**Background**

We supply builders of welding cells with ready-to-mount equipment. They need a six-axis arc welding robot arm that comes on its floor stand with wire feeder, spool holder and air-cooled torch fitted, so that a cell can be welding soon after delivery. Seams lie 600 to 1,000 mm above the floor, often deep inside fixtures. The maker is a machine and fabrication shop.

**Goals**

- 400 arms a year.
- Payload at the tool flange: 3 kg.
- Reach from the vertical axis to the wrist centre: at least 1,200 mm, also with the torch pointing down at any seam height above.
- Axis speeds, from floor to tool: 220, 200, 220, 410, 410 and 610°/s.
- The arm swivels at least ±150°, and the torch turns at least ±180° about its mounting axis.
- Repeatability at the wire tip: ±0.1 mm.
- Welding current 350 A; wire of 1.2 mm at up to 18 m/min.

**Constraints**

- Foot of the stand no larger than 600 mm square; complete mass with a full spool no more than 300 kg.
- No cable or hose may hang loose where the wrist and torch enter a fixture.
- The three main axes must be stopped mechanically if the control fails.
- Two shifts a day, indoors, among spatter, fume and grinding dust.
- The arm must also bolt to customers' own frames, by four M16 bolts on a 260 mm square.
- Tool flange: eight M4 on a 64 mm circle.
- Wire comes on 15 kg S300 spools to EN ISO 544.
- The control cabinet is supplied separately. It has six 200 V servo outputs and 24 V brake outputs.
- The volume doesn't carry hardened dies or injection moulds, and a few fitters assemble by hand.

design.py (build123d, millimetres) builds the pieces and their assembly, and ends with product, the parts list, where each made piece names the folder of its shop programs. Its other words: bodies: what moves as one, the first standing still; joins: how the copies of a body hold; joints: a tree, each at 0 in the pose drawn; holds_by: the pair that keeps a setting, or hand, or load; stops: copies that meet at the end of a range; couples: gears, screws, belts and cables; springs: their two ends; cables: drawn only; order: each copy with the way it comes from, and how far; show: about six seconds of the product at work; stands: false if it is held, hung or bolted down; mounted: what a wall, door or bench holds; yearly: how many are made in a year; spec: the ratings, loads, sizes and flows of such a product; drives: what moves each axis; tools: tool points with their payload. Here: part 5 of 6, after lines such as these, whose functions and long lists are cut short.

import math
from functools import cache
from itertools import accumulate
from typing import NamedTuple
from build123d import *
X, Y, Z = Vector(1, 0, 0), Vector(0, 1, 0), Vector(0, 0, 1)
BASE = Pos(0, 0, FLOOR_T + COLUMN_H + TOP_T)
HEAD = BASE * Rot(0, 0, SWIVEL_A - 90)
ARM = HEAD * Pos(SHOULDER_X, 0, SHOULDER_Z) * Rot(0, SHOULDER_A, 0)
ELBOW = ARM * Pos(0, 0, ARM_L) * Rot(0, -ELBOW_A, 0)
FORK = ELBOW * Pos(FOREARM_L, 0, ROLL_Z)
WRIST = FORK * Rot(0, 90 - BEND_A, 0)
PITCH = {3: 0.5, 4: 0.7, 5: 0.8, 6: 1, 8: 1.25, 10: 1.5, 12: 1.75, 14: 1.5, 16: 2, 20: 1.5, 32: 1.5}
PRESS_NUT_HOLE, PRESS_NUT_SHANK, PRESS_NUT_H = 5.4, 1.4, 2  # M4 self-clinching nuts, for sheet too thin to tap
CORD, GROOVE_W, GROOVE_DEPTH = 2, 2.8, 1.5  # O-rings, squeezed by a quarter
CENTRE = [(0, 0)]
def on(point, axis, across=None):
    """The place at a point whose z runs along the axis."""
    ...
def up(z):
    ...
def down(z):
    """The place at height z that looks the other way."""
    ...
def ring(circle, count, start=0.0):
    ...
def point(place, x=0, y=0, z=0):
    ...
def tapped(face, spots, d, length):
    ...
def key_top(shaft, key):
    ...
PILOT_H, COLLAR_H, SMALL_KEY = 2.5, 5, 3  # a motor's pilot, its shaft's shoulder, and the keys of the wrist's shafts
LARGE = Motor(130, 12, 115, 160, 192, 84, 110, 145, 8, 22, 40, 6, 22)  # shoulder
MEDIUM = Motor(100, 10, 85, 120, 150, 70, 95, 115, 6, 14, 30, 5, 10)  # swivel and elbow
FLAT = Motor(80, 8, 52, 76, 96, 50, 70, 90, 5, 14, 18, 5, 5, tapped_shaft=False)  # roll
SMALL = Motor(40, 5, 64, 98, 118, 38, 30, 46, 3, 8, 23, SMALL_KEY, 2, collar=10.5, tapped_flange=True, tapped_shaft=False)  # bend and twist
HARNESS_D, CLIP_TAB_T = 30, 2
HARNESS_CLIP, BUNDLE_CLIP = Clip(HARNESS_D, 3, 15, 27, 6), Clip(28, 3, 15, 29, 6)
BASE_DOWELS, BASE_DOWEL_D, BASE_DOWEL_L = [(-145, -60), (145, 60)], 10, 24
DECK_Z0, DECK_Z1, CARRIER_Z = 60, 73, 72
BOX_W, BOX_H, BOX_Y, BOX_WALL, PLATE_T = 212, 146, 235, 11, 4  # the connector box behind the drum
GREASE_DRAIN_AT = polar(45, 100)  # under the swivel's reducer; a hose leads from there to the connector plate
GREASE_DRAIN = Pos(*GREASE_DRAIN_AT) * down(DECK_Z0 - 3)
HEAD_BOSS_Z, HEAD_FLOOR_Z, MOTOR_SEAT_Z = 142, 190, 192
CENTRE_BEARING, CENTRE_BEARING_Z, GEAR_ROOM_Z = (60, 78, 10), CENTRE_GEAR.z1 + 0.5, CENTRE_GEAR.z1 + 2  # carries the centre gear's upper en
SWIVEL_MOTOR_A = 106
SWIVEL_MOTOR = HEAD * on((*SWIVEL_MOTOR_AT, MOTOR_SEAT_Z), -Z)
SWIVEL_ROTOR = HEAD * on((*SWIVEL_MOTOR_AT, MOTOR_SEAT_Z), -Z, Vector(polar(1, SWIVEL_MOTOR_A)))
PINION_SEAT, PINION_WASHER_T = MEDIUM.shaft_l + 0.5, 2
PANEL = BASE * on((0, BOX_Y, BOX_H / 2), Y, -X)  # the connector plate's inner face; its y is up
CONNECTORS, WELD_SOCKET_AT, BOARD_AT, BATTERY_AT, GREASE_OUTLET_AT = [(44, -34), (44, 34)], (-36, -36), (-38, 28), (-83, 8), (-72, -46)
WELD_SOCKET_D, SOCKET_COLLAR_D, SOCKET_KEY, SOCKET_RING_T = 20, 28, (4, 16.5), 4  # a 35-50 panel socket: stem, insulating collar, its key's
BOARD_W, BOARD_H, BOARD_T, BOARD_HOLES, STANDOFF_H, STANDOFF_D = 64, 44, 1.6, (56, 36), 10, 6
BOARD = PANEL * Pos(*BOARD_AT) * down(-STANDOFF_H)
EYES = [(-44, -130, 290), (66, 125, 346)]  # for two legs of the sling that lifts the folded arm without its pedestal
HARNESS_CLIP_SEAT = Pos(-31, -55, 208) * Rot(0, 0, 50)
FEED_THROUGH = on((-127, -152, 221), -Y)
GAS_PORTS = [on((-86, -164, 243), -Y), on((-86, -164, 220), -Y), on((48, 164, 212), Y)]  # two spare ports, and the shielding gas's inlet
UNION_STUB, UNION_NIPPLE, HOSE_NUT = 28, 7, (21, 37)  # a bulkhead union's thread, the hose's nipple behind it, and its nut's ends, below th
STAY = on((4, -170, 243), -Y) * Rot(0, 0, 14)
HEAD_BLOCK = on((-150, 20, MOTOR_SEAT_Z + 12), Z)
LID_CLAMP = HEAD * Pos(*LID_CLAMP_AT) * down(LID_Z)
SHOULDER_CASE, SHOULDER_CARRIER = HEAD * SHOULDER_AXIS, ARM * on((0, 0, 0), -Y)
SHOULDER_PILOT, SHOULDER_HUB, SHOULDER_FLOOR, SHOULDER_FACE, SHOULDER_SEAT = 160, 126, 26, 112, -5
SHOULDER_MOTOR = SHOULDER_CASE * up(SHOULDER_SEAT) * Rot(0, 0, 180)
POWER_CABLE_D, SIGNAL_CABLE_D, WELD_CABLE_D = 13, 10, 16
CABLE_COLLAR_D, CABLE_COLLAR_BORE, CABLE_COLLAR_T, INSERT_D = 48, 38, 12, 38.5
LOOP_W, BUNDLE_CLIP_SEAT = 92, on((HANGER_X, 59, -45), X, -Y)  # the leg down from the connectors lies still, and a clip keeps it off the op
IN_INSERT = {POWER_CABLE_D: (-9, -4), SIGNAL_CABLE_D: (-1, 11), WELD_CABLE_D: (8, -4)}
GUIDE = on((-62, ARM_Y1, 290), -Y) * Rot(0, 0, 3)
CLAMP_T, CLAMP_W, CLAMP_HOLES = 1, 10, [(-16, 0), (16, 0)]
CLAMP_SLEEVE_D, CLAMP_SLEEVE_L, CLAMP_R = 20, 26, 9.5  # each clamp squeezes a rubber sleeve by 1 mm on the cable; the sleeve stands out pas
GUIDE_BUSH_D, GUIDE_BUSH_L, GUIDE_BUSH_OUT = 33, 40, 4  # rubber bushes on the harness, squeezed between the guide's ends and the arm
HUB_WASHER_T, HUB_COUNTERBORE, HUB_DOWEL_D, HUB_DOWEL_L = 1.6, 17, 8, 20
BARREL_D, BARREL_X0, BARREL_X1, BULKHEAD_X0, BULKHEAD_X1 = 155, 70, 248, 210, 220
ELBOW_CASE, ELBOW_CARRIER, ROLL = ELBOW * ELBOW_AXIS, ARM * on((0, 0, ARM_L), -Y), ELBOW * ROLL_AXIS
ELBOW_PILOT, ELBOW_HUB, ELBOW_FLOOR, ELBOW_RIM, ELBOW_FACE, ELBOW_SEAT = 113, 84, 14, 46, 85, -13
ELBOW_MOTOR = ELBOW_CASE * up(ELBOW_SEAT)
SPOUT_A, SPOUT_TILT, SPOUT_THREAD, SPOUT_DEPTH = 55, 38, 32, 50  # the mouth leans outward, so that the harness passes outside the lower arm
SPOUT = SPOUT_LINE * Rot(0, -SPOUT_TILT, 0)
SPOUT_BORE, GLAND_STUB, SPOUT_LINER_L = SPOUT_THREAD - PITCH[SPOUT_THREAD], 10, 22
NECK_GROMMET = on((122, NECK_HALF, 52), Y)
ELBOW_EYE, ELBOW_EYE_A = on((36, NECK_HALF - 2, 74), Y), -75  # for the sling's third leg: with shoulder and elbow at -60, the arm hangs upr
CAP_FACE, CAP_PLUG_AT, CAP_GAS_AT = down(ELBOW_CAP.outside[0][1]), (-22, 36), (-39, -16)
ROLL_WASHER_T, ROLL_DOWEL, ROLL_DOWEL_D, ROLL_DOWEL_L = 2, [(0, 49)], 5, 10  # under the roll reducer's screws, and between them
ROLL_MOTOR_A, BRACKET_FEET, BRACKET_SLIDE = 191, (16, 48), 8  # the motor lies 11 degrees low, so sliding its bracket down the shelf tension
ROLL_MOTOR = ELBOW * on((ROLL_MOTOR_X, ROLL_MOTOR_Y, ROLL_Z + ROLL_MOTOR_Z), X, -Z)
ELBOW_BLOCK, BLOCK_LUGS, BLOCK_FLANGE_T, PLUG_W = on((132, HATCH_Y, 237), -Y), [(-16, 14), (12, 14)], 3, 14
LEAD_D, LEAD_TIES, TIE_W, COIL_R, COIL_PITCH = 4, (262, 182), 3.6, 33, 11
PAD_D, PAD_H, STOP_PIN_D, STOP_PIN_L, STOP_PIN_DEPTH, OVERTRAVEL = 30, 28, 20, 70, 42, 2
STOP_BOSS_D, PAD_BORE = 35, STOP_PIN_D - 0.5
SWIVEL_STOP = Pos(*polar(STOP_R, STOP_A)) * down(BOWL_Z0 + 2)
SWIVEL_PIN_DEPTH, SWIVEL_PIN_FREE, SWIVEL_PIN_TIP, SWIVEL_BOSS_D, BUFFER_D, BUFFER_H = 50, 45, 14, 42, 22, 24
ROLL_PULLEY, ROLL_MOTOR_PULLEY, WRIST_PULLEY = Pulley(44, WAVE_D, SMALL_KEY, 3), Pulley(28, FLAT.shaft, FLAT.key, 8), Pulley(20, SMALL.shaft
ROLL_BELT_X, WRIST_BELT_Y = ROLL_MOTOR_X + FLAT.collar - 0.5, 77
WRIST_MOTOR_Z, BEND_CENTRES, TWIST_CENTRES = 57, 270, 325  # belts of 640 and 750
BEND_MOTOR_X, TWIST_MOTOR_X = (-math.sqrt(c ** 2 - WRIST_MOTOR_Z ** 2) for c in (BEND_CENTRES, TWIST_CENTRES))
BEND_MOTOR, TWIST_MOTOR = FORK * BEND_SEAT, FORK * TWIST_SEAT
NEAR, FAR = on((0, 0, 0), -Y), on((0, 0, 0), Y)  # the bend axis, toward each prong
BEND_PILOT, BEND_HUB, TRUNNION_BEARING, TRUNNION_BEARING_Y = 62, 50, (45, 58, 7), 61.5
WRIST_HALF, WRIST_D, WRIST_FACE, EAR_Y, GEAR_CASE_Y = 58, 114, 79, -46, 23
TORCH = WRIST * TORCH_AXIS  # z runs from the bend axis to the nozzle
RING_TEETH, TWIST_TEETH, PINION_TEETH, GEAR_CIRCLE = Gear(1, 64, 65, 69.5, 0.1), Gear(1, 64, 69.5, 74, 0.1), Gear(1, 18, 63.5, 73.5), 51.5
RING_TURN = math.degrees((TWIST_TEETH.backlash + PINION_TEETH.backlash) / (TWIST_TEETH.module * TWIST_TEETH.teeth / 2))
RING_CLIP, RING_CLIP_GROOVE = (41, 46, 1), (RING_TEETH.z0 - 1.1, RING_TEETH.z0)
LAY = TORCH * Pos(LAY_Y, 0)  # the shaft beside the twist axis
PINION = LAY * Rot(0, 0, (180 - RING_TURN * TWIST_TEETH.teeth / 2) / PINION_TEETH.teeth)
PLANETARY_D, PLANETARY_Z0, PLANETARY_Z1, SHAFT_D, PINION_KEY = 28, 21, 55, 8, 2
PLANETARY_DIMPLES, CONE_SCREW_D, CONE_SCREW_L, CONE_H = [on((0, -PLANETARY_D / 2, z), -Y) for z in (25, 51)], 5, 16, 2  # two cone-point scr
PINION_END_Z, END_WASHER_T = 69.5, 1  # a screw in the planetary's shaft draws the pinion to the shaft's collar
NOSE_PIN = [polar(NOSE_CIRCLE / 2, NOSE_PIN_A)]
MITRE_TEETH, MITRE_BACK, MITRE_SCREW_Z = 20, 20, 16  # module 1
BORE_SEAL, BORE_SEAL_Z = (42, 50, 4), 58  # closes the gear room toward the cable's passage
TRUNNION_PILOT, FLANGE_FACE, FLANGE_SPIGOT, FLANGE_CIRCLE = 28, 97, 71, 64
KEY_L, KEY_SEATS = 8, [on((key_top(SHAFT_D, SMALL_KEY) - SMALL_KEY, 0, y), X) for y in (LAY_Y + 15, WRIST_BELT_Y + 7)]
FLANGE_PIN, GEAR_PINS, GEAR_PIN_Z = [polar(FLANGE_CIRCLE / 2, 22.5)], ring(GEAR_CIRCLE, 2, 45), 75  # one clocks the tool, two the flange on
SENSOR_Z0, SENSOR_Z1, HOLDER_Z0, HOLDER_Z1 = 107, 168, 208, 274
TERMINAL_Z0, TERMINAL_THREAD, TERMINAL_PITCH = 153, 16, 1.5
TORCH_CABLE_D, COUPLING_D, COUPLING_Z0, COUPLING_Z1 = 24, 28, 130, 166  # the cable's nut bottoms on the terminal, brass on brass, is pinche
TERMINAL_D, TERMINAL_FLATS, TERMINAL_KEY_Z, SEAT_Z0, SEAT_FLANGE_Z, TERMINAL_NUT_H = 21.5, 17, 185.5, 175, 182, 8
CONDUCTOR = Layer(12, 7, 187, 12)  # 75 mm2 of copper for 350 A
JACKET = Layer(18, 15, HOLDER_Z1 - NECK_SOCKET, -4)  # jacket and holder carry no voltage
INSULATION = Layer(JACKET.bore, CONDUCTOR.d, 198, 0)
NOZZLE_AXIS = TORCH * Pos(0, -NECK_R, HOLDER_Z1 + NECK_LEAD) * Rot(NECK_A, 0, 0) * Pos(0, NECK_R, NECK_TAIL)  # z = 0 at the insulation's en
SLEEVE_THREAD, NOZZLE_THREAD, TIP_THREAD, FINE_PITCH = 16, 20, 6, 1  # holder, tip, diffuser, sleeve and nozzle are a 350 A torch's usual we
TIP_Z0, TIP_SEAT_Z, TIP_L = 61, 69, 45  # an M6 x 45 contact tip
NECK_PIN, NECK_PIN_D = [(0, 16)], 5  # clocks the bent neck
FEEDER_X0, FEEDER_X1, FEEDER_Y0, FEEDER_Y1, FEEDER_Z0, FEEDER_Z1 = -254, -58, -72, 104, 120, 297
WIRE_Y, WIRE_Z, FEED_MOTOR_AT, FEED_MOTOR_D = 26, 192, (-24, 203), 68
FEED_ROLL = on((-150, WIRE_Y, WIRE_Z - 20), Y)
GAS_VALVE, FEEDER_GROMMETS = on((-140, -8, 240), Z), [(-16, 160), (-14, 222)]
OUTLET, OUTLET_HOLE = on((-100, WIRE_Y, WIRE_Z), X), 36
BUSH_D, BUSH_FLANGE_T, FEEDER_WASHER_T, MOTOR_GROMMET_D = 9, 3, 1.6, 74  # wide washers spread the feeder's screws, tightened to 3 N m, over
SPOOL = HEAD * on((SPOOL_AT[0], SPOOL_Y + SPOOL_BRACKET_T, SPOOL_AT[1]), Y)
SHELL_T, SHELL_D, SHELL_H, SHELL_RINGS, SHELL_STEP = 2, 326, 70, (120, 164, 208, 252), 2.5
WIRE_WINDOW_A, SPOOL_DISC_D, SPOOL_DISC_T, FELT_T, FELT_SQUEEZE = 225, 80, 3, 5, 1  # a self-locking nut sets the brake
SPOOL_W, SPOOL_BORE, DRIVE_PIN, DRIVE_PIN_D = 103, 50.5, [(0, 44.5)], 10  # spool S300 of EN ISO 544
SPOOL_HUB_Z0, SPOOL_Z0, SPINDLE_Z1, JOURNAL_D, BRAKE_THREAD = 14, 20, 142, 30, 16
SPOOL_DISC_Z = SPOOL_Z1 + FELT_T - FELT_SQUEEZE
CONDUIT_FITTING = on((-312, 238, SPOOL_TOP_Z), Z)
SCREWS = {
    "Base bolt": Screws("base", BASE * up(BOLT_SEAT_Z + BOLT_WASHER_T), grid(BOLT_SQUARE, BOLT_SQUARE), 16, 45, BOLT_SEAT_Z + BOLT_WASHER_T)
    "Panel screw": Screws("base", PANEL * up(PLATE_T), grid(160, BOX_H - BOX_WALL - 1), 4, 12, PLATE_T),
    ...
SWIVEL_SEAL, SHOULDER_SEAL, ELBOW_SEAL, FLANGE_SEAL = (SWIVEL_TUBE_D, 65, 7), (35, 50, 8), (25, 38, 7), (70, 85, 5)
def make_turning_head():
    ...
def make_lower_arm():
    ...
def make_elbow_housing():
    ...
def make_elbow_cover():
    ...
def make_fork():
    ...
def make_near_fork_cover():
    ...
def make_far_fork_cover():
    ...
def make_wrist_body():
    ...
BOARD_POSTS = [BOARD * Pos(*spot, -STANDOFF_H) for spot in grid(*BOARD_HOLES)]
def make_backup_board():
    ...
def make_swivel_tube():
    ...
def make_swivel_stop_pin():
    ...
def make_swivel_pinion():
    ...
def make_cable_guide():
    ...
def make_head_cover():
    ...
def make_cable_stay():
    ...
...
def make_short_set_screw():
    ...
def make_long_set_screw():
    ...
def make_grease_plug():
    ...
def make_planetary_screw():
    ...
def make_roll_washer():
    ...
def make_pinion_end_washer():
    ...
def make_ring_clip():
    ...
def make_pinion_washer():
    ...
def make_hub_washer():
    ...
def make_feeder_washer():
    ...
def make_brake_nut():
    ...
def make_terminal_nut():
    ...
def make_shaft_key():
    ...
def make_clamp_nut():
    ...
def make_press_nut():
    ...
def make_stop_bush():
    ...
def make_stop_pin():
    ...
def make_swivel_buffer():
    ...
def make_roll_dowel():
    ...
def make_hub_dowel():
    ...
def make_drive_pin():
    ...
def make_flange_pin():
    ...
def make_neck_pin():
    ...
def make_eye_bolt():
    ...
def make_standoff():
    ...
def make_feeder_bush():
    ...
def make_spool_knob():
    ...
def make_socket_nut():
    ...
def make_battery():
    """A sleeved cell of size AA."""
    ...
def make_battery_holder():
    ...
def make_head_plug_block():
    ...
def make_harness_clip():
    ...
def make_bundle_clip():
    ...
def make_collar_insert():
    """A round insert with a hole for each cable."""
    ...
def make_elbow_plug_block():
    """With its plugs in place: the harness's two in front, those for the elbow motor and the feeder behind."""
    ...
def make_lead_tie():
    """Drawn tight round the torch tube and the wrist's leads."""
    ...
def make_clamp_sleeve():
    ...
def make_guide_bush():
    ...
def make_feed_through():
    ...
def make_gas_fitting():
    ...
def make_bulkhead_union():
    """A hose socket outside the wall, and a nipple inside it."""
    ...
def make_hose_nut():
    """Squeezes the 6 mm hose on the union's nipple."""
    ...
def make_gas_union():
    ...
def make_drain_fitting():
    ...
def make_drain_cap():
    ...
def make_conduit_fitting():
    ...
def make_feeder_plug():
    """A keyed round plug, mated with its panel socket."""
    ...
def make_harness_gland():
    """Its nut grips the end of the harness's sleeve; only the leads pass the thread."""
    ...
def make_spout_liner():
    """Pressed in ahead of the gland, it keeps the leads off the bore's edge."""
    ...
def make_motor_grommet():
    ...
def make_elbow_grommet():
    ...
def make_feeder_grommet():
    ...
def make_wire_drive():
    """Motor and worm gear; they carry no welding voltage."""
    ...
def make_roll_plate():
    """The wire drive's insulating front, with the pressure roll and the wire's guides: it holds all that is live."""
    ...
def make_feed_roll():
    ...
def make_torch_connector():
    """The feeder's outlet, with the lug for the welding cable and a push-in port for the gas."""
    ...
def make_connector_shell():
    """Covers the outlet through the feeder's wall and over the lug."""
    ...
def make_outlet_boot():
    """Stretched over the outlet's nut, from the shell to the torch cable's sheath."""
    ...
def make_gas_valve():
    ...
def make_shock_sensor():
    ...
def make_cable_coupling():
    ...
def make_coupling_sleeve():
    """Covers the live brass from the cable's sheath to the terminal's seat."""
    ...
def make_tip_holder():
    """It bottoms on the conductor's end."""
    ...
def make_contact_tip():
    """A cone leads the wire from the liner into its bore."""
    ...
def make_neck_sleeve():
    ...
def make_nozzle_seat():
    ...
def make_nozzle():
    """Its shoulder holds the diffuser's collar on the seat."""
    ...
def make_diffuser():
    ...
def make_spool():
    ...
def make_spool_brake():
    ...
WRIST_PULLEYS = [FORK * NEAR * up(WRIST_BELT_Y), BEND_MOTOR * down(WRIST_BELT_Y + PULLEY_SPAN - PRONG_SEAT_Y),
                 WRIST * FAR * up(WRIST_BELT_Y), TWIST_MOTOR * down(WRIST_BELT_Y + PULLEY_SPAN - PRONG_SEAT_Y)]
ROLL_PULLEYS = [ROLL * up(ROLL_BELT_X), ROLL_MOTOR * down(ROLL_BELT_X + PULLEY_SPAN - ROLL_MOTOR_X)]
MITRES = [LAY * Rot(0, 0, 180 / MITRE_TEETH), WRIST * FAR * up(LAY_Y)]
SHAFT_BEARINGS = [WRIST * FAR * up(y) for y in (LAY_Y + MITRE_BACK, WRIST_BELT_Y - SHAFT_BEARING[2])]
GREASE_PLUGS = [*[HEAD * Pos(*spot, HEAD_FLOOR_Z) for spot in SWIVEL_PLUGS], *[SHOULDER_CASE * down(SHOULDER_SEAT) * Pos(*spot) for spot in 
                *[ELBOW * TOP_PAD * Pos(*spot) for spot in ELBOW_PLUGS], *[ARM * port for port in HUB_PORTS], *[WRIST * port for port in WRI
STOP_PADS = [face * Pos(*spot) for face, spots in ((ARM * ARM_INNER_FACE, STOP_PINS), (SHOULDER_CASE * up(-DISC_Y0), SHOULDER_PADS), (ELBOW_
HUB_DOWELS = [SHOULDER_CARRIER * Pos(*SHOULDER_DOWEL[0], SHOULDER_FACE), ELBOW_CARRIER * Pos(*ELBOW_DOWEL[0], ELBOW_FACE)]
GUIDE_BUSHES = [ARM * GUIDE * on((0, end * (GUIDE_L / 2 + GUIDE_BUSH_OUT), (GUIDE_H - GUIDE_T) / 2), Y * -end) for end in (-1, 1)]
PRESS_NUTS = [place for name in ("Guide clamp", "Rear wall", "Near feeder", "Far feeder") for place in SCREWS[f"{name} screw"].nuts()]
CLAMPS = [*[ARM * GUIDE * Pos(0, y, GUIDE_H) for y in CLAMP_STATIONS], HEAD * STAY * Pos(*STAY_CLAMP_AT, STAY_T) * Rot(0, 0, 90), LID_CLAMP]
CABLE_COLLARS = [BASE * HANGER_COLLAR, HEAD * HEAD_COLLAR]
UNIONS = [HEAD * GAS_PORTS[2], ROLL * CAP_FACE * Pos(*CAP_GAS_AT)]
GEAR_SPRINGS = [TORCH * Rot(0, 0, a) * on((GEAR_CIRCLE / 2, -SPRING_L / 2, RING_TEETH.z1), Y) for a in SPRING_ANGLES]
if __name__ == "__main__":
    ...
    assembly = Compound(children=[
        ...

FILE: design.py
        PANEL * Pos(*WELD_SOCKET_AT) * down(-SOCKET_RING_T) * make_socket_nut(),  # Socket nut-1
        *[place * make_drain_fitting() for place in (BASE * GREASE_DRAIN, PANEL * Pos(*GREASE_OUTLET_AT) * down(0))],  # Drain fitting
        PANEL * Pos(*GREASE_OUTLET_AT, PLATE_T) * make_drain_cap(),  # Drain cap-1
        *[place * up(-GROOVE_DEPTH / 2) * make_port_ring() for place in (BASE * Pos(*GREASE_DRAIN_AT, CARRIER_Z), TORCH * up(TERMINAL_Z0))],  # Port ring
        *[place * make_standoff() for place in BOARD_POSTS],  # Standoff
        BOARD * make_backup_board(),  # Backup board-1
        PANEL * Pos(*BATTERY_AT) * down(0) * make_battery(),  # Battery-1
        PANEL * Pos(*BATTERY_AT) * down(0) * make_battery_holder(),  # Battery holder-1
        BASE * make_swivel_tube(),  # Swivel tube-1
        BASE * make_cable_hanger(),  # Cable hanger-1
        BASE * BUNDLE_CLIP_SEAT * make_bundle_clip(),  # Bundle clip-1
        *[place * make_cable_collar() for place in CABLE_COLLARS],  # Cable collar
        *[place * make_collar_insert() for place in CABLE_COLLARS],  # Collar insert
        BASE * make_swivel_reducer_carrier(),  # Swivel reducer carrier-1
        HEAD * make_swivel_reducer_case(),  # Swivel reducer case-1
        HEAD * Rot(0, 0, SWIVEL_MOTOR_A) * make_swivel_centre_gear(),  # Swivel centre gear-1
        HEAD * up(CENTRE_BEARING_Z) * make_centre_bearing_outer(),  # Centre bearing outer-1
        HEAD * up(CENTRE_BEARING_Z) * make_centre_bearing_inner(),  # Centre bearing inner-1
        BASE * up(CARRIER_Z - GROOVE_DEPTH / 2) * make_tube_ring(),  # Tube ring-1
        SWIVEL_MOTOR * up(PILOT_H + GROOVE_DEPTH / 2) * make_motor_ring(),  # Motor ring-1
        HEAD * up(SWIVEL_RING_Z) * make_swivel_ring(),  # Swivel ring-1
        HEAD * down(HEAD_FLOOR_Z) * make_swivel_seal(),  # Swivel seal-1
        SWIVEL_ROTOR * make_swivel_pinion(),  # Swivel pinion-1
        SWIVEL_ROTOR * up(PINION_SEAT) * make_pinion_washer(),  # Pinion washer-1
        *[place * make_medium_stator() for place in (SWIVEL_MOTOR, ELBOW_MOTOR)],  # Medium stator
        *[place * make_medium_rotor() for place in (SWIVEL_ROTOR, ELBOW_MOTOR)],  # Medium rotor
        *[place * make_medium_brake() for place in (SWIVEL_MOTOR, ELBOW_MOTOR)],  # Medium brake
        *[place * make_medium_encoder() for place in (SWIVEL_MOTOR, ELBOW_MOTOR)],  # Medium encoder
        HEAD * make_turning_head(),  # Turning head-1
        *[place * make_stop_bush() for place in STOP_PADS],  # Stop bush
        *[place * up(-STOP_PIN_DEPTH) * make_stop_pin() for place in STOP_PADS],  # Stop pin
        HEAD * SWIVEL_STOP * make_swivel_stop_pin(),  # Swivel stop pin-1
        HEAD * SWIVEL_STOP * up(SWIVEL_PIN_FREE) * make_swivel_buffer(),  # Swivel buffer-1

        *[HEAD * Pos(eye) * make_eye_bolt() for eye in EYES],  # Eye bolt
        HEAD * HARNESS_CLIP_SEAT * make_harness_clip(),  # Harness clip-1
        HEAD * HEAD_BLOCK * make_head_plug_block(),  # Head plug block-1
        HEAD * FEED_THROUGH * make_feed_through(),  # Feed through-1
        *[HEAD * port * make_gas_fitting() for port in GAS_PORTS[:2]],  # Gas fitting
        *[place * make_bulkhead_union() for place in UNIONS],  # Bulkhead union
        *[place * make_hose_nut() for place in UNIONS],  # Hose nut
        HEAD * make_head_cover(),  # Head cover-1
        *[LID_CLAMP * Pos(*spot, CLAMP_T) * make_clamp_nut() for spot in CLAMP_HOLES],  # Clamp nut
        HEAD * STAY * make_cable_stay(),  # Cable stay-1
        *[place * make_grease_plug() for place in GREASE_PLUGS],  # Grease plug
        SHOULDER_CASE * make_shoulder_reducer_case(),  # Shoulder reducer case-1
        SHOULDER_CARRIER * make_shoulder_reducer_carrier(),  # Shoulder reducer carrier-1
        SHOULDER_MOTOR * make_shoulder_input_gear(),  # Shoulder input gear-1
        SHOULDER_CASE * up(SHOULDER_RING_Z) * make_shoulder_ring(),  # Shoulder ring-1
        SHOULDER_CASE * up(SHOULDER_FLOOR - SHOULDER_SEAL[2]) * make_shoulder_seal(),  # Shoulder seal-1
        SHOULDER_MOTOR * make_large_stator(),  # Large stator-1
        SHOULDER_MOTOR * make_large_rotor(),  # Large rotor-1
        SHOULDER_MOTOR * make_large_brake(),  # Large brake-1
        SHOULDER_MOTOR * make_large_encoder(),  # Large encoder-1
        *[place * up(GROOVE_DEPTH / 2) * make_hub_ring() for place in (SHOULDER_CARRIER * up(SHOULDER_FACE), ELBOW_CARRIER * up(ELBOW_FACE))],  # Hub ring
        ARM * make_lower_arm(),  # Lower arm-1
        *[place * up(-HUB_DOWEL_L / 2) * make_hub_dowel() for place in HUB_DOWELS],  # Hub dowel
        *[place * up(-HUB_WASHER_T) * make_hub_washer() for hub in ("Shoulder", "Elbow") for place in SCREWS[f"{hub} hub screw"].places()],  # Hub washer
        *[place * make_guide_bush() for place in GUIDE_BUSHES],  # Guide bush
        ARM * GUIDE * make_cable_guide(),  # Cable guide-1
        *[place * make_press_nut() for place in PRESS_NUTS],  # Press nut
        *[place * make_cable_clamp() for place in CLAMPS],  # Cable clamp
        *[place * on((0, -CLAMP_SLEEVE_L / 2, CLAMP_R), Y) * make_clamp_sleeve() for place in CLAMPS],  # Clamp sleeve
        ELBOW_CASE * make_elbow_reducer_case(),  # Elbow reducer case-1
        ELBOW_CARRIER * make_elbow_reducer_carrier(),  # Elbow reducer carrier-1
        ELBOW_MOTOR * make_elbow_input_gear(),  # Elbow input gear-1
        ELBOW_CASE * up(ELBOW_RING_Z) * make_elbow_ring(),  # Elbow ring-1
        ELBOW_CASE * up(ELBOW_FLOOR - ELBOW_SEAL[2]) * make_elbow_seal(),  # Elbow seal-1
        ELBOW * make_elbow_housing(),  # Elbow housing-1
        ELBOW * make_elbow_cover(),  # Elbow cover-1
        ROLL * make_elbow_cap(),  # Elbow cap-1
        ROLL * CAP_FACE * Pos(*CAP_PLUG_AT) * make_feeder_plug(),  # Feeder plug-1
        ELBOW * ELBOW_EYE * Rot(0, 0, ELBOW_EYE_A) * make_eye_bolt(),  # Eye bolt-3
        ELBOW * SPOUT * make_harness_gland(),  # Harness gland-1
        ELBOW * SPOUT * up(-GLAND_STUB - SPOUT_LINER_L) * make_spout_liner(),  # Spout liner-1
        ELBOW * NECK_GROMMET * make_elbow_grommet(),  # Elbow grommet-1
        ELBOW * ELBOW_BLOCK * make_elbow_plug_block(),  # Elbow plug block-1
        ROLL * Pos(*ROLL_DOWEL[0], BULKHEAD_X1 - ROLL_DOWEL_L / 2) * make_roll_dowel(),  # Roll dowel-1
        *[place * up(-ROLL_WASHER_T) * make_roll_washer() for place in SCREWS["Roll case screw"].places()],  # Roll washer
        ROLL * make_roll_reducer_case(),  # Roll reducer case-1
        ROLL * make_roll_flexspline(),  # Roll flexspline-1
        ROLL * make_roll_wave_generator(),  # Roll wave generator-1
        ROLL * make_roll_tube(),  # Roll tube-1
        ROLL * make_cable_funnel(),  # Cable funnel-1
        ROLL * make_torch_tube(),  # Torch tube-1
        ROLL * make_tube_bush(),  # Tube bush-1
        *[ROLL * up(x) * make_lead_tie() for x in LEAD_TIES],  # Lead tie
        ROLL_PULLEYS[0] * make_roll_pulley(),  # Roll pulley-1
        ROLL_PULLEYS[1] * make_roll_motor_pulley(),  # Roll motor pulley-1
        ROLL_PULLEYS[0] * Rot(0, 0, ROLL_MOTOR_A) * make_roll_belt(),  # Roll belt-1
        ROLL_MOTOR * make_roll_motor_bracket(),  # Roll motor bracket-1
        ROLL_MOTOR * make_flat_stator(),  # Flat stator-1
        ROLL_MOTOR * make_flat_rotor(),  # Flat rotor-1
        ROLL_MOTOR * make_flat_brake(),  # Flat brake-1
        ROLL_MOTOR * make_flat_encoder(),  # Flat encoder-1
        FORK * make_fork(),  # Fork-1
        FORK * make_near_fork_cover(),  # Near fork cover-1
        FORK * make_far_fork_cover(),  # Far fork cover-1
        *[place * make_wrist_motor_plate() for place in (BEND_MOTOR, TWIST_MOTOR)],  # Wrist motor plate
        *[place * make_small_stator() for place in (BEND_MOTOR, TWIST_MOTOR)],  # Small stator
        *[place * make_small_rotor() for place in (BEND_MOTOR, TWIST_MOTOR)],  # Small rotor
        *[place * make_small_brake() for place in (BEND_MOTOR, TWIST_MOTOR)],  # Small brake
        *[place * make_small_encoder() for place in (BEND_MOTOR, TWIST_MOTOR)],  # Small encoder
        *[place * make_wrist_pulley() for place in WRIST_PULLEYS],  # Wrist pulley
        FORK * on((0, -WRIST_BELT_Y, 0), -Y, Vector(BEND_MOTOR_X, 0, WRIST_MOTOR_Z)) * make_bend_belt(),  # Bend belt-1
        FORK * on((0, WRIST_BELT_Y, 0), Y, Vector(TWIST_MOTOR_X, 0, WRIST_MOTOR_Z)) * make_twist_belt(),  # Twist belt-1
        *[place * WRIST_PULLEY.screw * make_long_set_screw() for place in WRIST_PULLEYS],  # Long set screw
        ROLL_PULLEYS[1] * ROLL_MOTOR_PULLEY.screw * make_long_set_screw(),  # Long set screw-5
        *[place * on((key_top(SHAFT_D, SMALL_KEY) + ROLL_PULLEY.screw_l, 0, MITRE_SCREW_Z), X) * make_short_set_screw() for place in MITRES],  # Short set screw
        ROLL_PULLEYS[0] * ROLL_PULLEY.screw * make_short_set_screw(),  # Short set screw-3
        FORK * NEAR * make_bend_reducer_case(),  # Bend reducer case-1
        WRIST * NEAR * make_bend_flexspline(),  # Bend flexspline-1
        FORK * NEAR * make_bend_wave_generator(),  # Bend wave generator-1
        FORK * FAR * up(TRUNNION_BEARING_Y) * make_trunnion_bearing_outer(),  # Trunnion bearing outer-1
        FORK * FAR * up(TRUNNION_BEARING_Y) * make_trunnion_bearing_inner(),  # Trunnion bearing inner-1
        WRIST * make_wrist_body(),  # Wrist body-1
        WRIST * FAR * make_trunnion(),  # Trunnion-1
        WRIST * FAR * make_bevel_shaft(),  # Bevel shaft-1
        *[WRIST * FAR * seat * make_shaft_key() for seat in KEY_SEATS],  # Shaft key
        WRIST * FAR * up(GEAR_CASE_Y) * make_mitre_cap(),  # Mitre cap-1
        *[place * make_shaft_bearing_outer() for place in SHAFT_BEARINGS],  # Shaft bearing outer
        *[place * make_shaft_bearing_inner() for place in SHAFT_BEARINGS],  # Shaft bearing inner
        *[place * make_mitre_gear() for place in MITRES],  # Mitre gear
        LAY * make_planetary_case(),  # Planetary case-1
        *[LAY * dimple * make_planetary_screw() for dimple in PLANETARY_DIMPLES],  # Planetary screw
        MITRES[0] * make_planetary_input(),  # Planetary input-1
        PINION * make_planetary_output(),  # Planetary output-1
        PINION * make_twist_pinion(),  # Twist pinion-1
        PINION * up(PINION_END_Z) * make_pinion_end_washer(),  # Pinion end washer-1
        LAY * down(PINION_TEETH.z0) * make_pinion_bearing_outer(),  # Pinion bearing outer-1
        LAY * down(PINION_TEETH.z0) * make_pinion_bearing_inner(),  # Pinion bearing inner-1
        TORCH * up(BORE_SEAL_Z) * make_bore_seal(),  # Bore seal-1
        TORCH * make_wrist_liner(),  # Wrist liner-1
        TORCH * make_twist_gear(),  # Twist gear-1
        TORCH * Rot(0, 0, RING_TURN) * make_gear_ring(),  # Gear ring-1
        *[place * make_gear_spring() for place in GEAR_SPRINGS],  # Gear spring
        TORCH * up(RING_CLIP_GROOVE[0]) * make_ring_clip(),  # Ring clip-1
        TORCH * up(TWIST_TEETH.z1) * make_twist_bearing_outer(),  # Twist bearing outer-1
        TORCH * up(TWIST_TEETH.z1) * make_twist_bearing_inner(),  # Twist bearing inner-1
        TORCH * make_wrist_nose(),  # Wrist nose-1
        TORCH * Pos(*NOSE_PIN[0], WRIST_FACE - 5) * make_flange_pin(),  # Nose pin-1
        TORCH * down(88.5) * make_flange_seal(),  # Flange seal-1
        TORCH * make_tool_flange(),  # Tool flange-1
        *[TORCH * Pos(*spot, z) * make_flange_pin() for spots, z in ((FLANGE_PIN, FLANGE_FACE - 6), (GEAR_PINS, GEAR_PIN_Z)) for spot in spots],  # Flange pin
        TORCH * make_torch_adapter(),  # Torch adapter-1
        TORCH * make_shock_sensor(),  # Shock sensor-1
        TORCH * make_torch_insulator(),  # Torch insulator-1
        TORCH * make_cable_coupling(),  # Cable coupling-1
        TORCH * make_neck_holder(),  # Neck holder-1
        TORCH * Pos(*NECK_PIN[0], HOLDER_Z0 - 4) * make_neck_pin(),  # Neck pin-1
        TORCH * make_torch_neck(),  # Torch neck-1
        TORCH * make_neck_terminal(),  # Neck terminal-1
        TORCH * make_terminal_seat(),  # Terminal seat-1
        TORCH * down(SEAT_Z0) * make_terminal_nut(),  # Terminal nut-1
        TORCH * make_coupling_sleeve(),  # Coupling sleeve-1
        TORCH * make_neck_insulation(),  # Neck insulation-1
        TORCH * make_neck_jacket(),  # Neck jacket-1
        NOZZLE_AXIS * make_tip_holder(),  # Tip holder-1
        NOZZLE_AXIS * make_neck_sleeve(),  # Neck sleeve-1
        NOZZLE_AXIS * make_nozzle_seat(),  # Nozzle seat-1
        NOZZLE_AXIS * make_diffuser(),  # Diffuser-1
        NOZZLE_AXIS * make_contact_tip(),  # Contact tip-1
        NOZZLE_AXIS * make_nozzle(),  # Nozzle-1
        ELBOW * make_feeder_bracket(),  # Feeder bracket-1
        ELBOW * make_feeder_insulator(),  # Feeder insulator-1
        *[place * up(-FEEDER_WASHER_T) * make_feeder_bush() for place in SCREWS["Feeder screw"].places()],  # Feeder bush
        *[place * up(-FEEDER_WASHER_T) * make_feeder_washer() for place in SCREWS["Feeder screw"].places()],  # Feeder washer
        ELBOW * make_feeder_chassis(),  # Feeder chassis-1
        ELBOW * make_feeder_rear_wall(),  # Feeder rear wall-1
        *[place * make_feeder_cover() for place in (ELBOW, ELBOW * FEEDER_TURNED)],  # Feeder cover
        *[ELBOW * on((FEEDER_X1, *spot), X) * make_feeder_grommet() for spot in FEEDER_GROMMETS],  # Feeder grommet
        ELBOW * make_wire_drive(),  # Wire drive-1
        ELBOW * make_roll_plate(),  # Roll plate-1
        ELBOW * on((FEEDER_X0, *FEED_MOTOR_AT), -X) * make_motor_grommet(),  # Motor grommet-1
        ELBOW * FEED_ROLL * make_feed_roll(),  # Feed roll-1
        ELBOW * OUTLET * make_torch_connector(),  # Torch connector-1
        ELBOW * OUTLET * make_connector_shell(),  # Connector shell-1
        ELBOW * OUTLET * make_outlet_boot(),  # Outlet boot-1
        ELBOW * GAS_VALVE * make_gas_valve(),  # Gas valve-1
        ELBOW * on((FEEDER_X1 + 2, *FEEDER_GROMMETS[1]), X) * make_gas_union(),  # Gas union-1
        HEAD * make_spool_bracket(),  # Spool bracket-1
        SPOOL * make_spindle(),  # Spindle-1
        *[place * make_spool_cover() for place in (SPOOL, SPOOL * down(SPINDLE_Z1 + SHELL_T) * Rot(0, 0, -2 * WIRE_WINDOW_A))],  # Spool cover
        SPOOL * make_spool(),  # Spool-1
        SPOOL * make_spool_hub(),  # Spool hub-1
        SPOOL * Pos(*DRIVE_PIN[0], SPOOL_HUB_Z0 + 0.5) * make_drive_pin(),  # Drive pin-1
        SPOOL * down(SPOOL_DISC_Z) * make_spool_brake(),  # Spool brake-1
        SPOOL * up(SPOOL_DISC_Z) * make_spool_disc(),  # Spool disc-1
        SPOOL * up(SPOOL_DISC_Z + SPOOL_DISC_T) * make_brake_nut(),  # Brake nut-1
        SPOOL * up(SPINDLE_Z1 + SHELL_T) * make_spool_knob(),  # Spool knob-1
        HEAD * CONDUIT_FITTING * make_conduit_fitting(),  # Conduit fitting-1
        *screws("Base bolt"),  # Base bolt
        *screws("Panel screw"),  # Panel screw
        *screws("Connector screw"),  # Connector screw
        *screws("Earth screw"),  # Earth screw
        *screws("Board screw"),  # Board screw
        *screws("Battery screw"),  # Battery screw
        *screws("Swivel carrier screw"),  # Swivel carrier screw
        *screws("Hanger screw"),  # Hanger screw
        *screws("Clip screw with thread lock"),  # Clip screw with thread lock
        *screws("Hanger collar screw"),  # Hanger collar screw
        *screws("Hanger pinch screw"),  # Hanger pinch screw
        *screws("Head collar screw"),  # Head collar screw
        *screws("Head pinch screw"),  # Head pinch screw
        *screws("Swivel case screw"),  # Swivel case screw
        *screws("Swivel motor screw"),  # Swivel motor screw
        *screws("Pinion screw"),  # Pinion screw
        *screws("Head block screw"),  # Head block screw
        *screws("Harness clip screw"),  # Harness clip screw
        *screws("Head cover screw"),  # Head cover screw
        *screws("Cover clamp screw"),  # Cover clamp screw
        *screws("Stay screw"),  # Stay screw
        *screws("Stay clamp screw"),  # Stay clamp screw
        *screws("Shoulder case screw"),  # Shoulder case screw
        *screws("Shoulder motor screw"),  # Shoulder motor screw
        *screws("Shoulder gear screw"),  # Shoulder gear screw
        *screws("Shoulder hub screw"),  # Shoulder hub screw
        *screws("Elbow hub screw"),  # Elbow hub screw
        *screws("Guide screw"),  # Guide screw
        *screws("Guide clamp screw"),  # Guide clamp screw
        *screws("Elbow case screw"),  # Elbow case screw
        *screws("Elbow motor screw"),  # Elbow motor screw
        *screws("Elbow gear screw"),  # Elbow gear screw
        *screws("Roll case screw"),  # Roll case screw
        *screws("Roll motor screw"),  # Roll motor screw
        *screws("Roll bracket screw"),  # Roll bracket screw
        *screws("Elbow block screw"),  # Elbow block screw
        *screws("Elbow cover screw"),  # Elbow cover screw
        *screws("Elbow cap screw"),  # Elbow cap screw
        *screws("Fork screw"),  # Fork screw
        *screws("Bend case screw"),  # Bend case screw
        *screws("Bend motor screw"),  # Bend motor screw
        *screws("Twist motor screw"),  # Twist motor screw
        *screws("Bend plate screw"),  # Bend plate screw
        *screws("Twist plate screw"),  # Twist plate screw
        *screws("Near cover screw"),  # Near cover screw
        *screws("Far cover screw"),  # Far cover screw
        *screws("Bend hub screw"),  # Bend hub screw
        *screws("Trunnion screw"),  # Trunnion screw
        *screws("Pinion end screw"),  # Pinion end screw
        *screws("Nose screw"),  # Nose screw
        *screws("Flange screw"),  # Flange screw
        *screws("Adapter screw"),  # Adapter screw
        *screws("Sensor screw"),  # Sensor screw
        *screws("Insulator screw"),  # Insulator screw
        *screws("Holder screw"),  # Holder screw
        *screws("Coupling screw"),  # Coupling screw
        *screws("Feeder bracket screw"),  # Feeder bracket screw
        *screws("Feeder screw"),  # Feeder screw
        *screws("Rear wall screw"),  # Rear wall screw
        *screws("Near feeder screw"),  # Near feeder screw
        *screws("Far feeder screw"),  # Far feeder screw
        *screws("Spool bracket screw"),  # Spool bracket screw
        *screws("Spindle screw"),  # Spindle screw
    ])


# ---------------------------------------------------------------- pieces

BLUE, GREY, BLACK, FEEDER_GREY = "#0b6be0 paint", "#8b9996 paint", "#2b2c30 paint", "#83878b paint"
A356, WROUGHT, S235, DC01, C45 = "aluminium A356", "aluminium 6061-T6", "mild steel S235", "steel DC01", "steel C45"
GEAR_STEEL, BRASS, PHENOLIC, ACETAL = "case-hardening steel 16MnCr5", "brass C360", "phenolic laminate", "acetal (POM)"

MADE = {
    "Floor plate": (S235, "#9a938a paint"), "Column": (S235, GREY), "Rib": (S235, GREY), "Pedestal top": (S235, GREY),
    "Base": ("cast iron", BLUE), "Connector plate": (S235, BLUE), "Backup board": ("FR4", "green plastic"), "Swivel tube": (C45, "steel"),
    "Swivel pinion": (GEAR_STEEL, "steel"), "Turning head": (A356, BLUE), "Head cover": (DC01, BLUE), "Cable stay": (S235, BLACK),
    "Lower arm": (A356, BLUE), "Cable guide": (DC01, BLACK), "Cable clamp": ("stainless steel 304", "stainless steel"),
    "Elbow housing": (A356, BLUE), "Elbow cover": (A356, BLUE), "Elbow cap": (WROUGHT, BLUE), "Roll tube": (ACETAL, "black plastic"),
    "Roll pulley": (WROUGHT, "aluminium"), "Roll motor pulley": (WROUGHT, "aluminium"), "Roll motor bracket": (DC01, "zinc steel"),
    "Fork": (A356, BLUE), "Near fork cover": (A356, BLUE), "Far fork cover": (A356, BLUE), "Wrist motor plate": (DC01, "zinc steel"),
    "Wrist pulley": (WROUGHT, "aluminium"), "Wrist body": (A356, BLUE), "Wrist liner": (ACETAL, "black plastic"), "Trunnion": (C45, "steel"), "Bevel shaft": (C45, "steel"),
    "Twist pinion": (GEAR_STEEL, "steel"), "Twist gear": (GEAR_STEEL, "steel"), "Gear ring": (GEAR_STEEL, "steel"), "Wrist nose": (WROUGHT, BLUE), "Tool flange": (C45, "steel"),
    "Torch adapter": (WROUGHT, "black anodised aluminium"), "Torch insulator": (PHENOLIC, "#2c2c34 plastic"), "Neck holder": (BRASS, "nickel"),
    "Torch neck": ("copper", "copper"), "Neck terminal": (BRASS, "brass"), "Neck jacket": ("stainless steel 304", "stainless steel"),
    "Torch tube": (PHENOLIC, "#2c2c34 plastic"), "Cable funnel": (ACETAL, "black plastic"), "Tube bush": (ACETAL, "black plastic"),
    "Feeder bracket": (S235, BLACK), "Feeder insulator": (ACETAL, "black plastic"), "Feeder chassis": (DC01, FEEDER_GREY),
    "Feeder rear wall": (DC01, FEEDER_GREY), "Feeder cover": (DC01, FEEDER_GREY),
    "Spool bracket": (S235, BLACK), "Spool disc": (DC01, BLACK), "Spindle": (WROUGHT, "aluminium"), "Spool hub": (ACETAL, "black plastic"), "Spool cover": ("ABS", "#38393c plastic"),
    "Swivel stop pin": (C45, "steel"), "Gear spring": ("spring steel", "steel"), "Terminal seat": (PHENOLIC, "#2c2c34 plastic"),
    "Cable hanger": (S235, "zinc steel"), "Cable collar": (WROUGHT, "aluminium"),
}


def thread(male, d, z0, z1, place=Pos(), pitch=None):
    return {"male": male, "d": d, "pitch": pitch or PITCH[d], "from": point(place, z=z0), "to": point(place, z=z1)}


def threads_of(holes):
    return [thread(False, holes.d, 0, -holes.thread, holes.face * Pos(*spot)) for spot in holes.spots]


def bought(name, grams, material="steel", finish="steel", threads=()):
    return {"bought": name, "grams": grams, "material": material, "finish": finish, "threads": list(threads)}


def servo(size, m, rating, grams):
    name = f"AC servo motor 200 V {rating}, {m.side} mm flange, with keyed shaft, seal, 24 V holding brake and absolute encoder"
    flange = threads_of(tapped(Pos(), ring(m.circle, 4, 45), m.screw, m.flange)) if m.tapped_flange else []
    shaft = threads_of(tapped(up(m.shaft_l), CENTRE, 5, 12)) if m.tapped_shaft else []
    return {f"{size} stator": bought(name, round(0.55 * grams), finish="black paint", threads=flange), f"{size} rotor": bought(name, round(0.2 * grams), threads=shaft),
            f"{size} brake": bought(name, round(0.2 * grams), finish="black paint"), f"{size} encoder": bought(name, round(0.05 * grams), "PBT-GF30", "black plastic")}


SWIVEL_REDUCER = "hollow cycloidal reducer size 50C, 32.54:1, 490 N m, with main bearings"
SHOULDER_REDUCER = "cycloidal reducer size 80N, 129:1, 784 N m, with main bearings"
ELBOW_REDUCER = "cycloidal reducer size 25N, 126:1, 245 N m, with main bearings"
ROLL_REDUCER = "flat hollow strain wave reducer size 32, 50:1, with crossed-roller bearing"
BEND_REDUCER = "flat strain wave reducer size 17, 80:1, with crossed-roller bearing"
PLANETARY = "planetary gearbox 28 mm, 15:1, low backlash, with dimpled case and keyed, tapped output shaft"
BATTERY = "lithium battery pack 3.6 V 2 Ah, primary, with fuse, plug and holder"
WIRE_DRIVE = "wire feed gear motor 24 V 80 W, 150 rpm, with encoder, insulating roll plate and insulated roll shaft"
TORCH_CONNECTOR = "torch power connector with insulating shell, cable terminal, gas port, two sensor contacts and liner seal, 400 A"
WELDING_SOCKET = "welding panel socket 35-50, 400 A, with keyed insulating shell"
NOZZLE_INSULATOR = "nozzle insulator for a 350 A MIG torch, silicone-bonded mica for 500 C, with brass nozzle thread"

PIECES = {
    **{name: {"folder": name.lower().replace(" ", "_"), "material": material, "finish": finish} for name, (material, finish) in MADE.items()},
    **{name: {"bought": f"ISO4762 M{s.d}x{s.length}", "finish": "blackened steel"} for name, s in SCREWS.items()},
    **servo("Large", LARGE, "2 kW 8.3 N m, 0.55 N m/A, to 4500 rpm", 9000), **servo("Medium", MEDIUM, "900 W 2.9 N m, to 5000 rpm", 4600),
    **servo("Flat", FLAT, "400 W 1.27 N m, to 6000 rpm", 1900), **servo("Small", SMALL, "100 W 0.32 N m, to 6000 rpm", 700),
    "Swivel reducer case": bought(SWIVEL_REDUCER, 7200), "Swivel centre gear": bought(SWIVEL_REDUCER, 1700),
    "Swivel reducer carrier": bought(SWIVEL_REDUCER, 7000, threads=threads_of(SCREWS["Swivel carrier screw"].threads(BASE))),
    "Shoulder reducer case": bought(SHOULDER_REDUCER, 4600, finish=BLUE), "Shoulder input gear": bought(SHOULDER_REDUCER, 260),
    "Shoulder reducer carrier": bought(SHOULDER_REDUCER, 4700, threads=threads_of(SCREWS["Shoulder hub screw"].threads(SHOULDER_CARRIER))),
    "Elbow reducer case": bought(ELBOW_REDUCER, 2000, finish=BLUE), "Elbow input gear": bought(ELBOW_REDUCER, 110),
    "Elbow reducer carrier": bought(ELBOW_REDUCER, 1800, threads=threads_of(SCREWS["Elbow hub screw"].threads(ELBOW_CARRIER))),
    "Roll reducer case": bought(ROLL_REDUCER, 900, threads=threads_of(SCREWS["Roll case screw"].threads(ROLL))),
    "Roll flexspline": bought(ROLL_REDUCER, 1300), "Roll wave generator": bought(ROLL_REDUCER, 360),
    "Bend reducer case": bought(BEND_REDUCER, 250), "Bend wave generator": bought(BEND_REDUCER, 50),
    "Bend flexspline": bought(BEND_REDUCER, 140, threads=threads_of(SCREWS["Bend hub screw"].threads(WRIST * NEAR))),
    "Planetary case": bought(PLANETARY, 100), "Planetary input": bought(PLANETARY, 30), "Planetary output": bought(PLANETARY, 35, threads=threads_of(SCREWS["Pinion end screw"].threads(PINION))),
    "Planetary screw": bought(f"cone-point set screw ISO 4027 M{CONE_SCREW_D} x {CONE_SCREW_L}", 2, finish="blackened steel", threads=[thread(True, CONE_SCREW_D, CONE_SCREW_L - CONE_H, 0)]),
    "Pinion end washer": bought(f"hardened washer 3.2 x 10 x {END_WASHER_T}", 0.6), "Nose pin": {"bought": "ISO2338 4x10"},

    "Ring clip": {**bought("plain snap ring for a 42 mm shaft, {} x {} x {}".format(*RING_CLIP), 3, "spring steel"), "flexible": True},
    "Roll washer": bought("hardened washer DIN 7349 M5, 300 HV", 2.4), "Roll dowel": {"bought": f"ISO2338 {ROLL_DOWEL_D}x{ROLL_DOWEL_L}"},
    "Mitre gear": bought("mitre gear module 1, 20 teeth, keyed, hardened and lapped", 16, threads=[thread(False, 3, 8, 5, on((0, 0, MITRE_SCREW_Z), X))]),
    **{f"{name} belt": bought(f"toothed belt HTD {length}-5M-9", round(length / 28), "rubber CR", "black rubber") for name, length in (("Roll", 350), ("Bend", 640), ("Twist", 750))},
    **{f"Trunnion bearing {part}": bought("ball bearing 6809-2RS, 45 x 58 x 7", 20) for part in ("inner", "outer")},
    **{f"Twist bearing {part}": bought("crossed-roller bearing RA6008, 60 x 76 x 8", 45) for part in ("inner", "outer")},
    **{f"Shaft bearing {part}": {"bought": "BEARING 688"} for part in ("inner", "outer")},
    **{f"Pinion bearing {part}": {"bought": "BEARING 6902"} for part in ("inner", "outer")},
    **{f"Centre bearing {part}": bought("ball bearing 6812, 60 x 78 x 10", 52) for part in ("inner", "outer")},
    "Mitre cap": bought(f"sealing end cap {TRUNNION_PILOT} x 4", 4, "rubber NBR", "black rubber"),
    "Shaft key": bought(f"parallel key DIN 6885 A {SMALL_KEY} x {SMALL_KEY} x {KEY_L}", 0.5),
    **{f"{name} seal": bought("radial shaft seal {} x {} x {}".format(*size), size[1] // 4, "rubber NBR", "black rubber")
       for name, size in (("Swivel", SWIVEL_SEAL), ("Shoulder", SHOULDER_SEAL), ("Elbow", ELBOW_SEAL), ("Flange", FLANGE_SEAL), ("Bore", BORE_SEAL))},
    **{f"{name} ring": {"bought": f"ORING {bore:g}x{CORD}"} for name, bore in RINGS.items()},
    "Short set screw": {"bought": "ISO4026 M3x3"}, "Long set screw": {"bought": "ISO4026 M3x8"}, "Grease plug": {"bought": "ISO4026 M8x8"},  # plugs and gas fittings go in with thread sealant
    "Base washer": {"bought": "ISO7089 M16"}, "Neck pin": {"bought": f"ISO2338 {NECK_PIN_D}x10"},
    "Earth washer": bought("serrated locking contact washer M6", 1, finish="zinc steel"), "Earth lug": bought("angled crimp ring terminal M6 for 6 mm2, tinned", 2, "copper", "nickel"),
    "Press nut": bought("knurled self-clinching nut M4 for 1.4 mm sheet and more", 1, finish="zinc steel", threads=[thread(False, 4, -PRESS_NUT_SHANK, PRESS_NUT_H)]),
    "Clamp nut": {"bought": "ISO4032 M4"}, "Flange pin": {"bought": "ISO2338 4x10"}, "Pinion washer": bought("washer DIN 440 M5", 4),
    "Anchor": bought("floor anchor M16 with nut and washer", 150, finish="zinc steel"),
    "Stop bush": bought(f"urethane bush {PAD_BORE} x {PAD_D} x {PAD_H}, 95 Shore A", 13, "TPU", "#1a62cf plastic"),
    "Stop pin": bought(f"hardened dowel pin ISO 8734 {STOP_PIN_D} x {STOP_PIN_L}", 172, finish=BLUE),
    "Swivel buffer": bought(f"urethane bush {SWIVEL_PIN_TIP - 0.5} x {BUFFER_D} x {BUFFER_H}, 95 Shore A", 7, "TPU", "#1a62cf plastic"),
    "Base dowel": {"bought": f"ISO2338 {BASE_DOWEL_D}x{BASE_DOWEL_L}"}, "Hub dowel": bought(f"hardened dowel pin ISO 8734 {HUB_DOWEL_D} x {HUB_DOWEL_L}", 8),
    "Hub washer": bought("hardened washer ISO 7089 M8, 300 HV", 2, finish=BLUE), "Feeder washer": bought("wide washer ISO 7093 M6", 3, finish="zinc steel"),
    "Brake nut": bought("thin nylon-insert lock nut M16", 24, finish="zinc steel", threads=[thread(False, BRAKE_THREAD, 0, 10.5)]),
    "Drive pin": bought(f"plastic dowel pin {DRIVE_PIN_D} x 20", 2, "PA6-GF30", "black plastic"),
    "Harness clip": bought(f"rubber-lined loop clip DIN 3016, {HARNESS_CLIP.d} x {HARNESS_CLIP.width}", 25, finish="zinc steel"),
    "Bundle clip": bought(f"rubber-lined loop clip DIN 3016, {BUNDLE_CLIP.d} x {BUNDLE_CLIP.width}", 24, finish="zinc steel"),
    "Collar insert": bought("slit multi-hole cable insert {} x {} for {}, {} and {} mm cables, 70 Shore A".format(INSERT_D, CABLE_COLLAR_T, *IN_INSERT), 11, "rubber NBR", "black rubber"),
    "Lead tie": bought(f"cable tie {TIE_W} x 140", 0.6, "PA6", "black plastic"),
    "Clamp sleeve": bought(f"slit rubber cable sleeve {WELD_CABLE_D} x {CLAMP_SLEEVE_D} x {CLAMP_SLEEVE_L}", 4, "rubber CR", "black rubber"),
    "Guide bush": bought(f"slit rubber cable sleeve {HARNESS_D} x {GUIDE_BUSH_D} x {GUIDE_BUSH_L}", 8, "rubber CR", "black rubber"),
    "Drain fitting": bought("grease hose fitting M8", 12, "brass", "nickel", [thread(True, 8, 0, -10)]), "Drain cap": bought("blanking cap M8", 8, "brass", "nickel", [thread(False, 8, 0, 8)]),
    "Eye bolt": bought("eye bolt DIN 580 M10", 100, finish=BLUE, threads=[thread(True, 10, 0, -17)]),
    "Standoff": bought("hexagon spacer M3 x 10, male-female", 2, "brass", "brass", [thread(True, 3, 0, -PLATE_T), thread(False, 3, STANDOFF_H, 3)]),
    "Feeder bush": bought("insulating shoulder bush M6, flange 24 x 3", 2, "PA6-GF30", "black plastic"),
    "Spool knob": bought("star knob 50 with M8 stud", 40, "PA6-GF30", "black plastic", [thread(True, 8, 0, -20)]),
    "Base connector": bought("bulkhead connector size 10B with two levers, 42 pins, 250 V 10 A, coding A", 190, "aluminium", "grey paint"),
    "Signal connector": bought("bulkhead connector size 10B with two levers, 42 sockets, 250 V 10 A, coding B", 190, "aluminium", "grey paint"),
    "Welding socket": bought(WELDING_SOCKET, 100, "brass", "brass", [thread(True, WELD_SOCKET_D, -PLATE_T, -20)]), "Socket shell": bought(WELDING_SOCKET, 20, "PA6-GF30", "black plastic"),
    "Socket ring": bought("rear insulating ring for a 35-50 panel socket", 4, "PA6-GF30", "black plastic"),
    "Socket nut": bought("lock nut M20x1.5", 16, "brass", "brass", [thread(False, WELD_SOCKET_D, 0, 6)]),
    "Battery": bought(BATTERY, 19, finish="#5a3c96 plastic"), "Battery holder": bought(BATTERY, 8, "ABS", "black plastic"),
    "Head plug block": bought("terminal block with keyed plugs, 84 poles, 250 V 30 A, and gas coupling", 250, "PBT-GF30", "black plastic"),
    "Elbow plug block": bought(f"terminal block with keyed plugs to {PLUG_W} mm across and a clamping gland, 48 poles, 250 V 15 A", 70, "PBT-GF30", "black plastic"),
    "Feed through": bought("insulated angled welding terminal M20, 400 A", 160, "brass", "black plastic", [thread(True, 20, 0, -24)]),
    "Gas fitting": bought("hose fitting M10", 25, "brass", "nickel", [thread(True, 10, 0, -12)]),
    "Bulkhead union": bought("two-ended bulkhead union M10 with a nipple for 6 x 4 gas hose", 34, "brass", "nickel", [thread(True, 10, 0, -UNION_STUB)]),
    "Hose nut": bought("hose nut M10 for 6 x 4 gas hose", 8, "brass", "nickel", [thread(False, 10, -HOSE_NUT[0], -UNION_STUB - 2)]),
    "Conduit fitting": bought("insulated wire conduit quick coupling M10", 160, "brass", "brass", [thread(True, 10, 0, -12)]),
    "Feeder plug": bought("keyed round plug and panel socket, 10 poles, 60 V 5 A", 45, "brass", "nickel", [thread(True, 12, 0, -12)]),
    "Harness gland": bought("conduit gland M32x1.5 with clamping insert for a 30 mm sleeve", 110, "brass", "nickel", [thread(True, SPOUT_THREAD, 0, -GLAND_STUB)]),
    "Spout liner": bought(f"nylon insulating throat for M32, {SPOUT_LINER_L} long", 4, "PA6", "black plastic"),
    "Elbow grommet": bought("grommet 24 x 7", 4, "rubber CR", "black rubber"), "Feeder grommet": bought("grommet 24 x 2", 3, "rubber CR", "black rubber"),
    "Motor grommet": bought(f"grommet {MOTOR_GROMMET_D} x 2", 8, "rubber CR", "black rubber"),
    "Wire drive": bought(WIRE_DRIVE, 3000, "aluminium", BLACK, [*threads_of(SCREWS["Feeder screw"].threads(ELBOW)), thread(False, 10, 0, -12, GAS_VALVE)]),
    "Roll plate": bought(WIRE_DRIVE, 300, "PA6-GF30", "black plastic", [thread(False, 16, 0, -16, OUTLET)]),
    "Feed roll": bought(WIRE_DRIVE, 130),
    "Torch connector": bought(TORCH_CONNECTOR, 480, "brass", "brass", [thread(True, 16, 0, -12)]), "Connector shell": bought(TORCH_CONNECTOR, 25, "PA6-GF30", "black plastic"),
    "Outlet boot": bought("insulating boot for a 36 mm torch nut on a 24 mm cable", 12, "rubber CR", "black rubber"),
    "Gas valve": bought("solenoid valve 24 V 5 W", 130, "brass", "black plastic", [thread(True, 10, 0, -9)]),
    "Gas union": bought("push-in union for 6 mm gas hose", 60, "brass", "brass"),
    "Shock sensor": bought("hollow torch shock sensor 24 V with keyed socket", 750, "aluminium", "aluminium", threads_of(SCREWS["Insulator screw"].threads(TORCH))),
    "Cable coupling": bought(f"slit torch cable terminal nut M{TERMINAL_THREAD}x{TERMINAL_PITCH}", 130, "brass", "brass",
                             [thread(False, TERMINAL_THREAD, COUPLING_Z1, TERMINAL_Z0, pitch=TERMINAL_PITCH), *threads_of(SCREWS["Coupling screw"].threads(TORCH))]),
    "Terminal nut": bought(f"thin brass nut M{TERMINAL_THREAD}x{TERMINAL_PITCH}", 20, "brass", "brass", [thread(False, TERMINAL_THREAD, 0, TERMINAL_NUT_H, pitch=TERMINAL_PITCH)]),
    "Coupling sleeve": bought("silicone insulating sleeve for a 28 mm terminal, 2 mm wall", 11, "silicone", "black rubber"),
    "Neck insulation": bought("silicone-glass sleeving 12 x 1.5, 250 C, 4 kV", 22, "silicone", "white plastic"),
    "Tip holder": bought("tip holder for a 350 A MIG torch, M12x1 to M6", 45, "brass", "brass",
                         [thread(False, CONDUCTOR.d, 1, CONDUCTOR.end, pitch=FINE_PITCH), thread(True, SLEEVE_THREAD, 1, 28, pitch=FINE_PITCH), thread(False, TIP_THREAD, TIP_SEAT_Z, TIP_Z0 - 1)]),
    "Contact tip": bought(f"contact tip M6 x {TIP_L} for 1.2 mm wire, CuCrZr", 18, "copper", "copper", [thread(True, TIP_THREAD, TIP_SEAT_Z, TIP_Z0)]),
    "Neck sleeve": bought(NOZZLE_INSULATOR, 16, "mica", "black plastic", [thread(False, SLEEVE_THREAD, JACKET.end, 30, pitch=FINE_PITCH)]),
    "Nozzle seat": bought(NOZZLE_INSULATOR, 48, "brass", "brass", [thread(True, NOZZLE_THREAD, 37, 52)]),
    "Nozzle": bought("gas nozzle for a 350 A MIG torch, 15 mm mouth", 120, "copper", "nickel", [thread(False, NOZZLE_THREAD, 37, 54.5)]),
    "Diffuser": bought("ceramic gas diffuser", 4, "ceramic", "white plastic"),
    "Spool": bought("spool S300, EN ISO 544, with 15 kg of 1.2 mm welding wire", 15700, finish="#7a4a2e plastic"),
    "Spool brake": bought("soft felt friction washer 16 x 90 x 5", 9, "felt", "grey felt"),
}
PIECES["Torch neck"]["set"] = PIECES["Neck jacket"]["set"] = True  # bent as one, after sleeving
PIECES["Torch neck"]["threads"] = [thread(True, CONDUCTOR.d, INSULATION.end, CONDUCTOR.end, TORCH.inverse() * NOZZLE_AXIS, FINE_PITCH)]
for painted in ("Head cover", "Near cover", "Far cover", "Shoulder hub", "Shoulder case", "Elbow hub", "Elbow case", "Elbow cover", "Elbow cap", "Nose"):
    PIECES[f"{painted} screw"]["finish"] = BLUE
for bright in ("Earth", "Guide", "Guide clamp", "Stay", "Stay clamp", "Cover clamp", "Spindle", "Near feeder", "Far feeder", "Sensor"):
    PIECES[f"{bright} screw"]["finish"] = "zinc steel"


# ---------------------------------------------------------------- bodies, joints and drives

def copies(listed):
    """Copies' names from a list such as "Base, Rib 1-4, Grease plug 2"; a set of screws stands for all of them."""
    names = []
    for entry in listed.split(", "):
        name, _, numbers = entry.rpartition(" ") if entry[-1].isdigit() else (entry, "", f"1-{len(SCREWS[entry].spots) if entry in SCREWS else 1}")
        names += [f"{name}-{k}" for k in range(int(numbers.split("-")[0]), int(numbers.split("-")[-1]) + 1)]
    return names


def motor_case(size, k=1):
    return f"{size} stator {k}, {size} brake {k}, {size} encoder {k}"


def motor(size, k=1):
    return f"{motor_case(size, k)}, {size} rotor {k}"


BODIES = {
    "base": "Floor plate, Base",
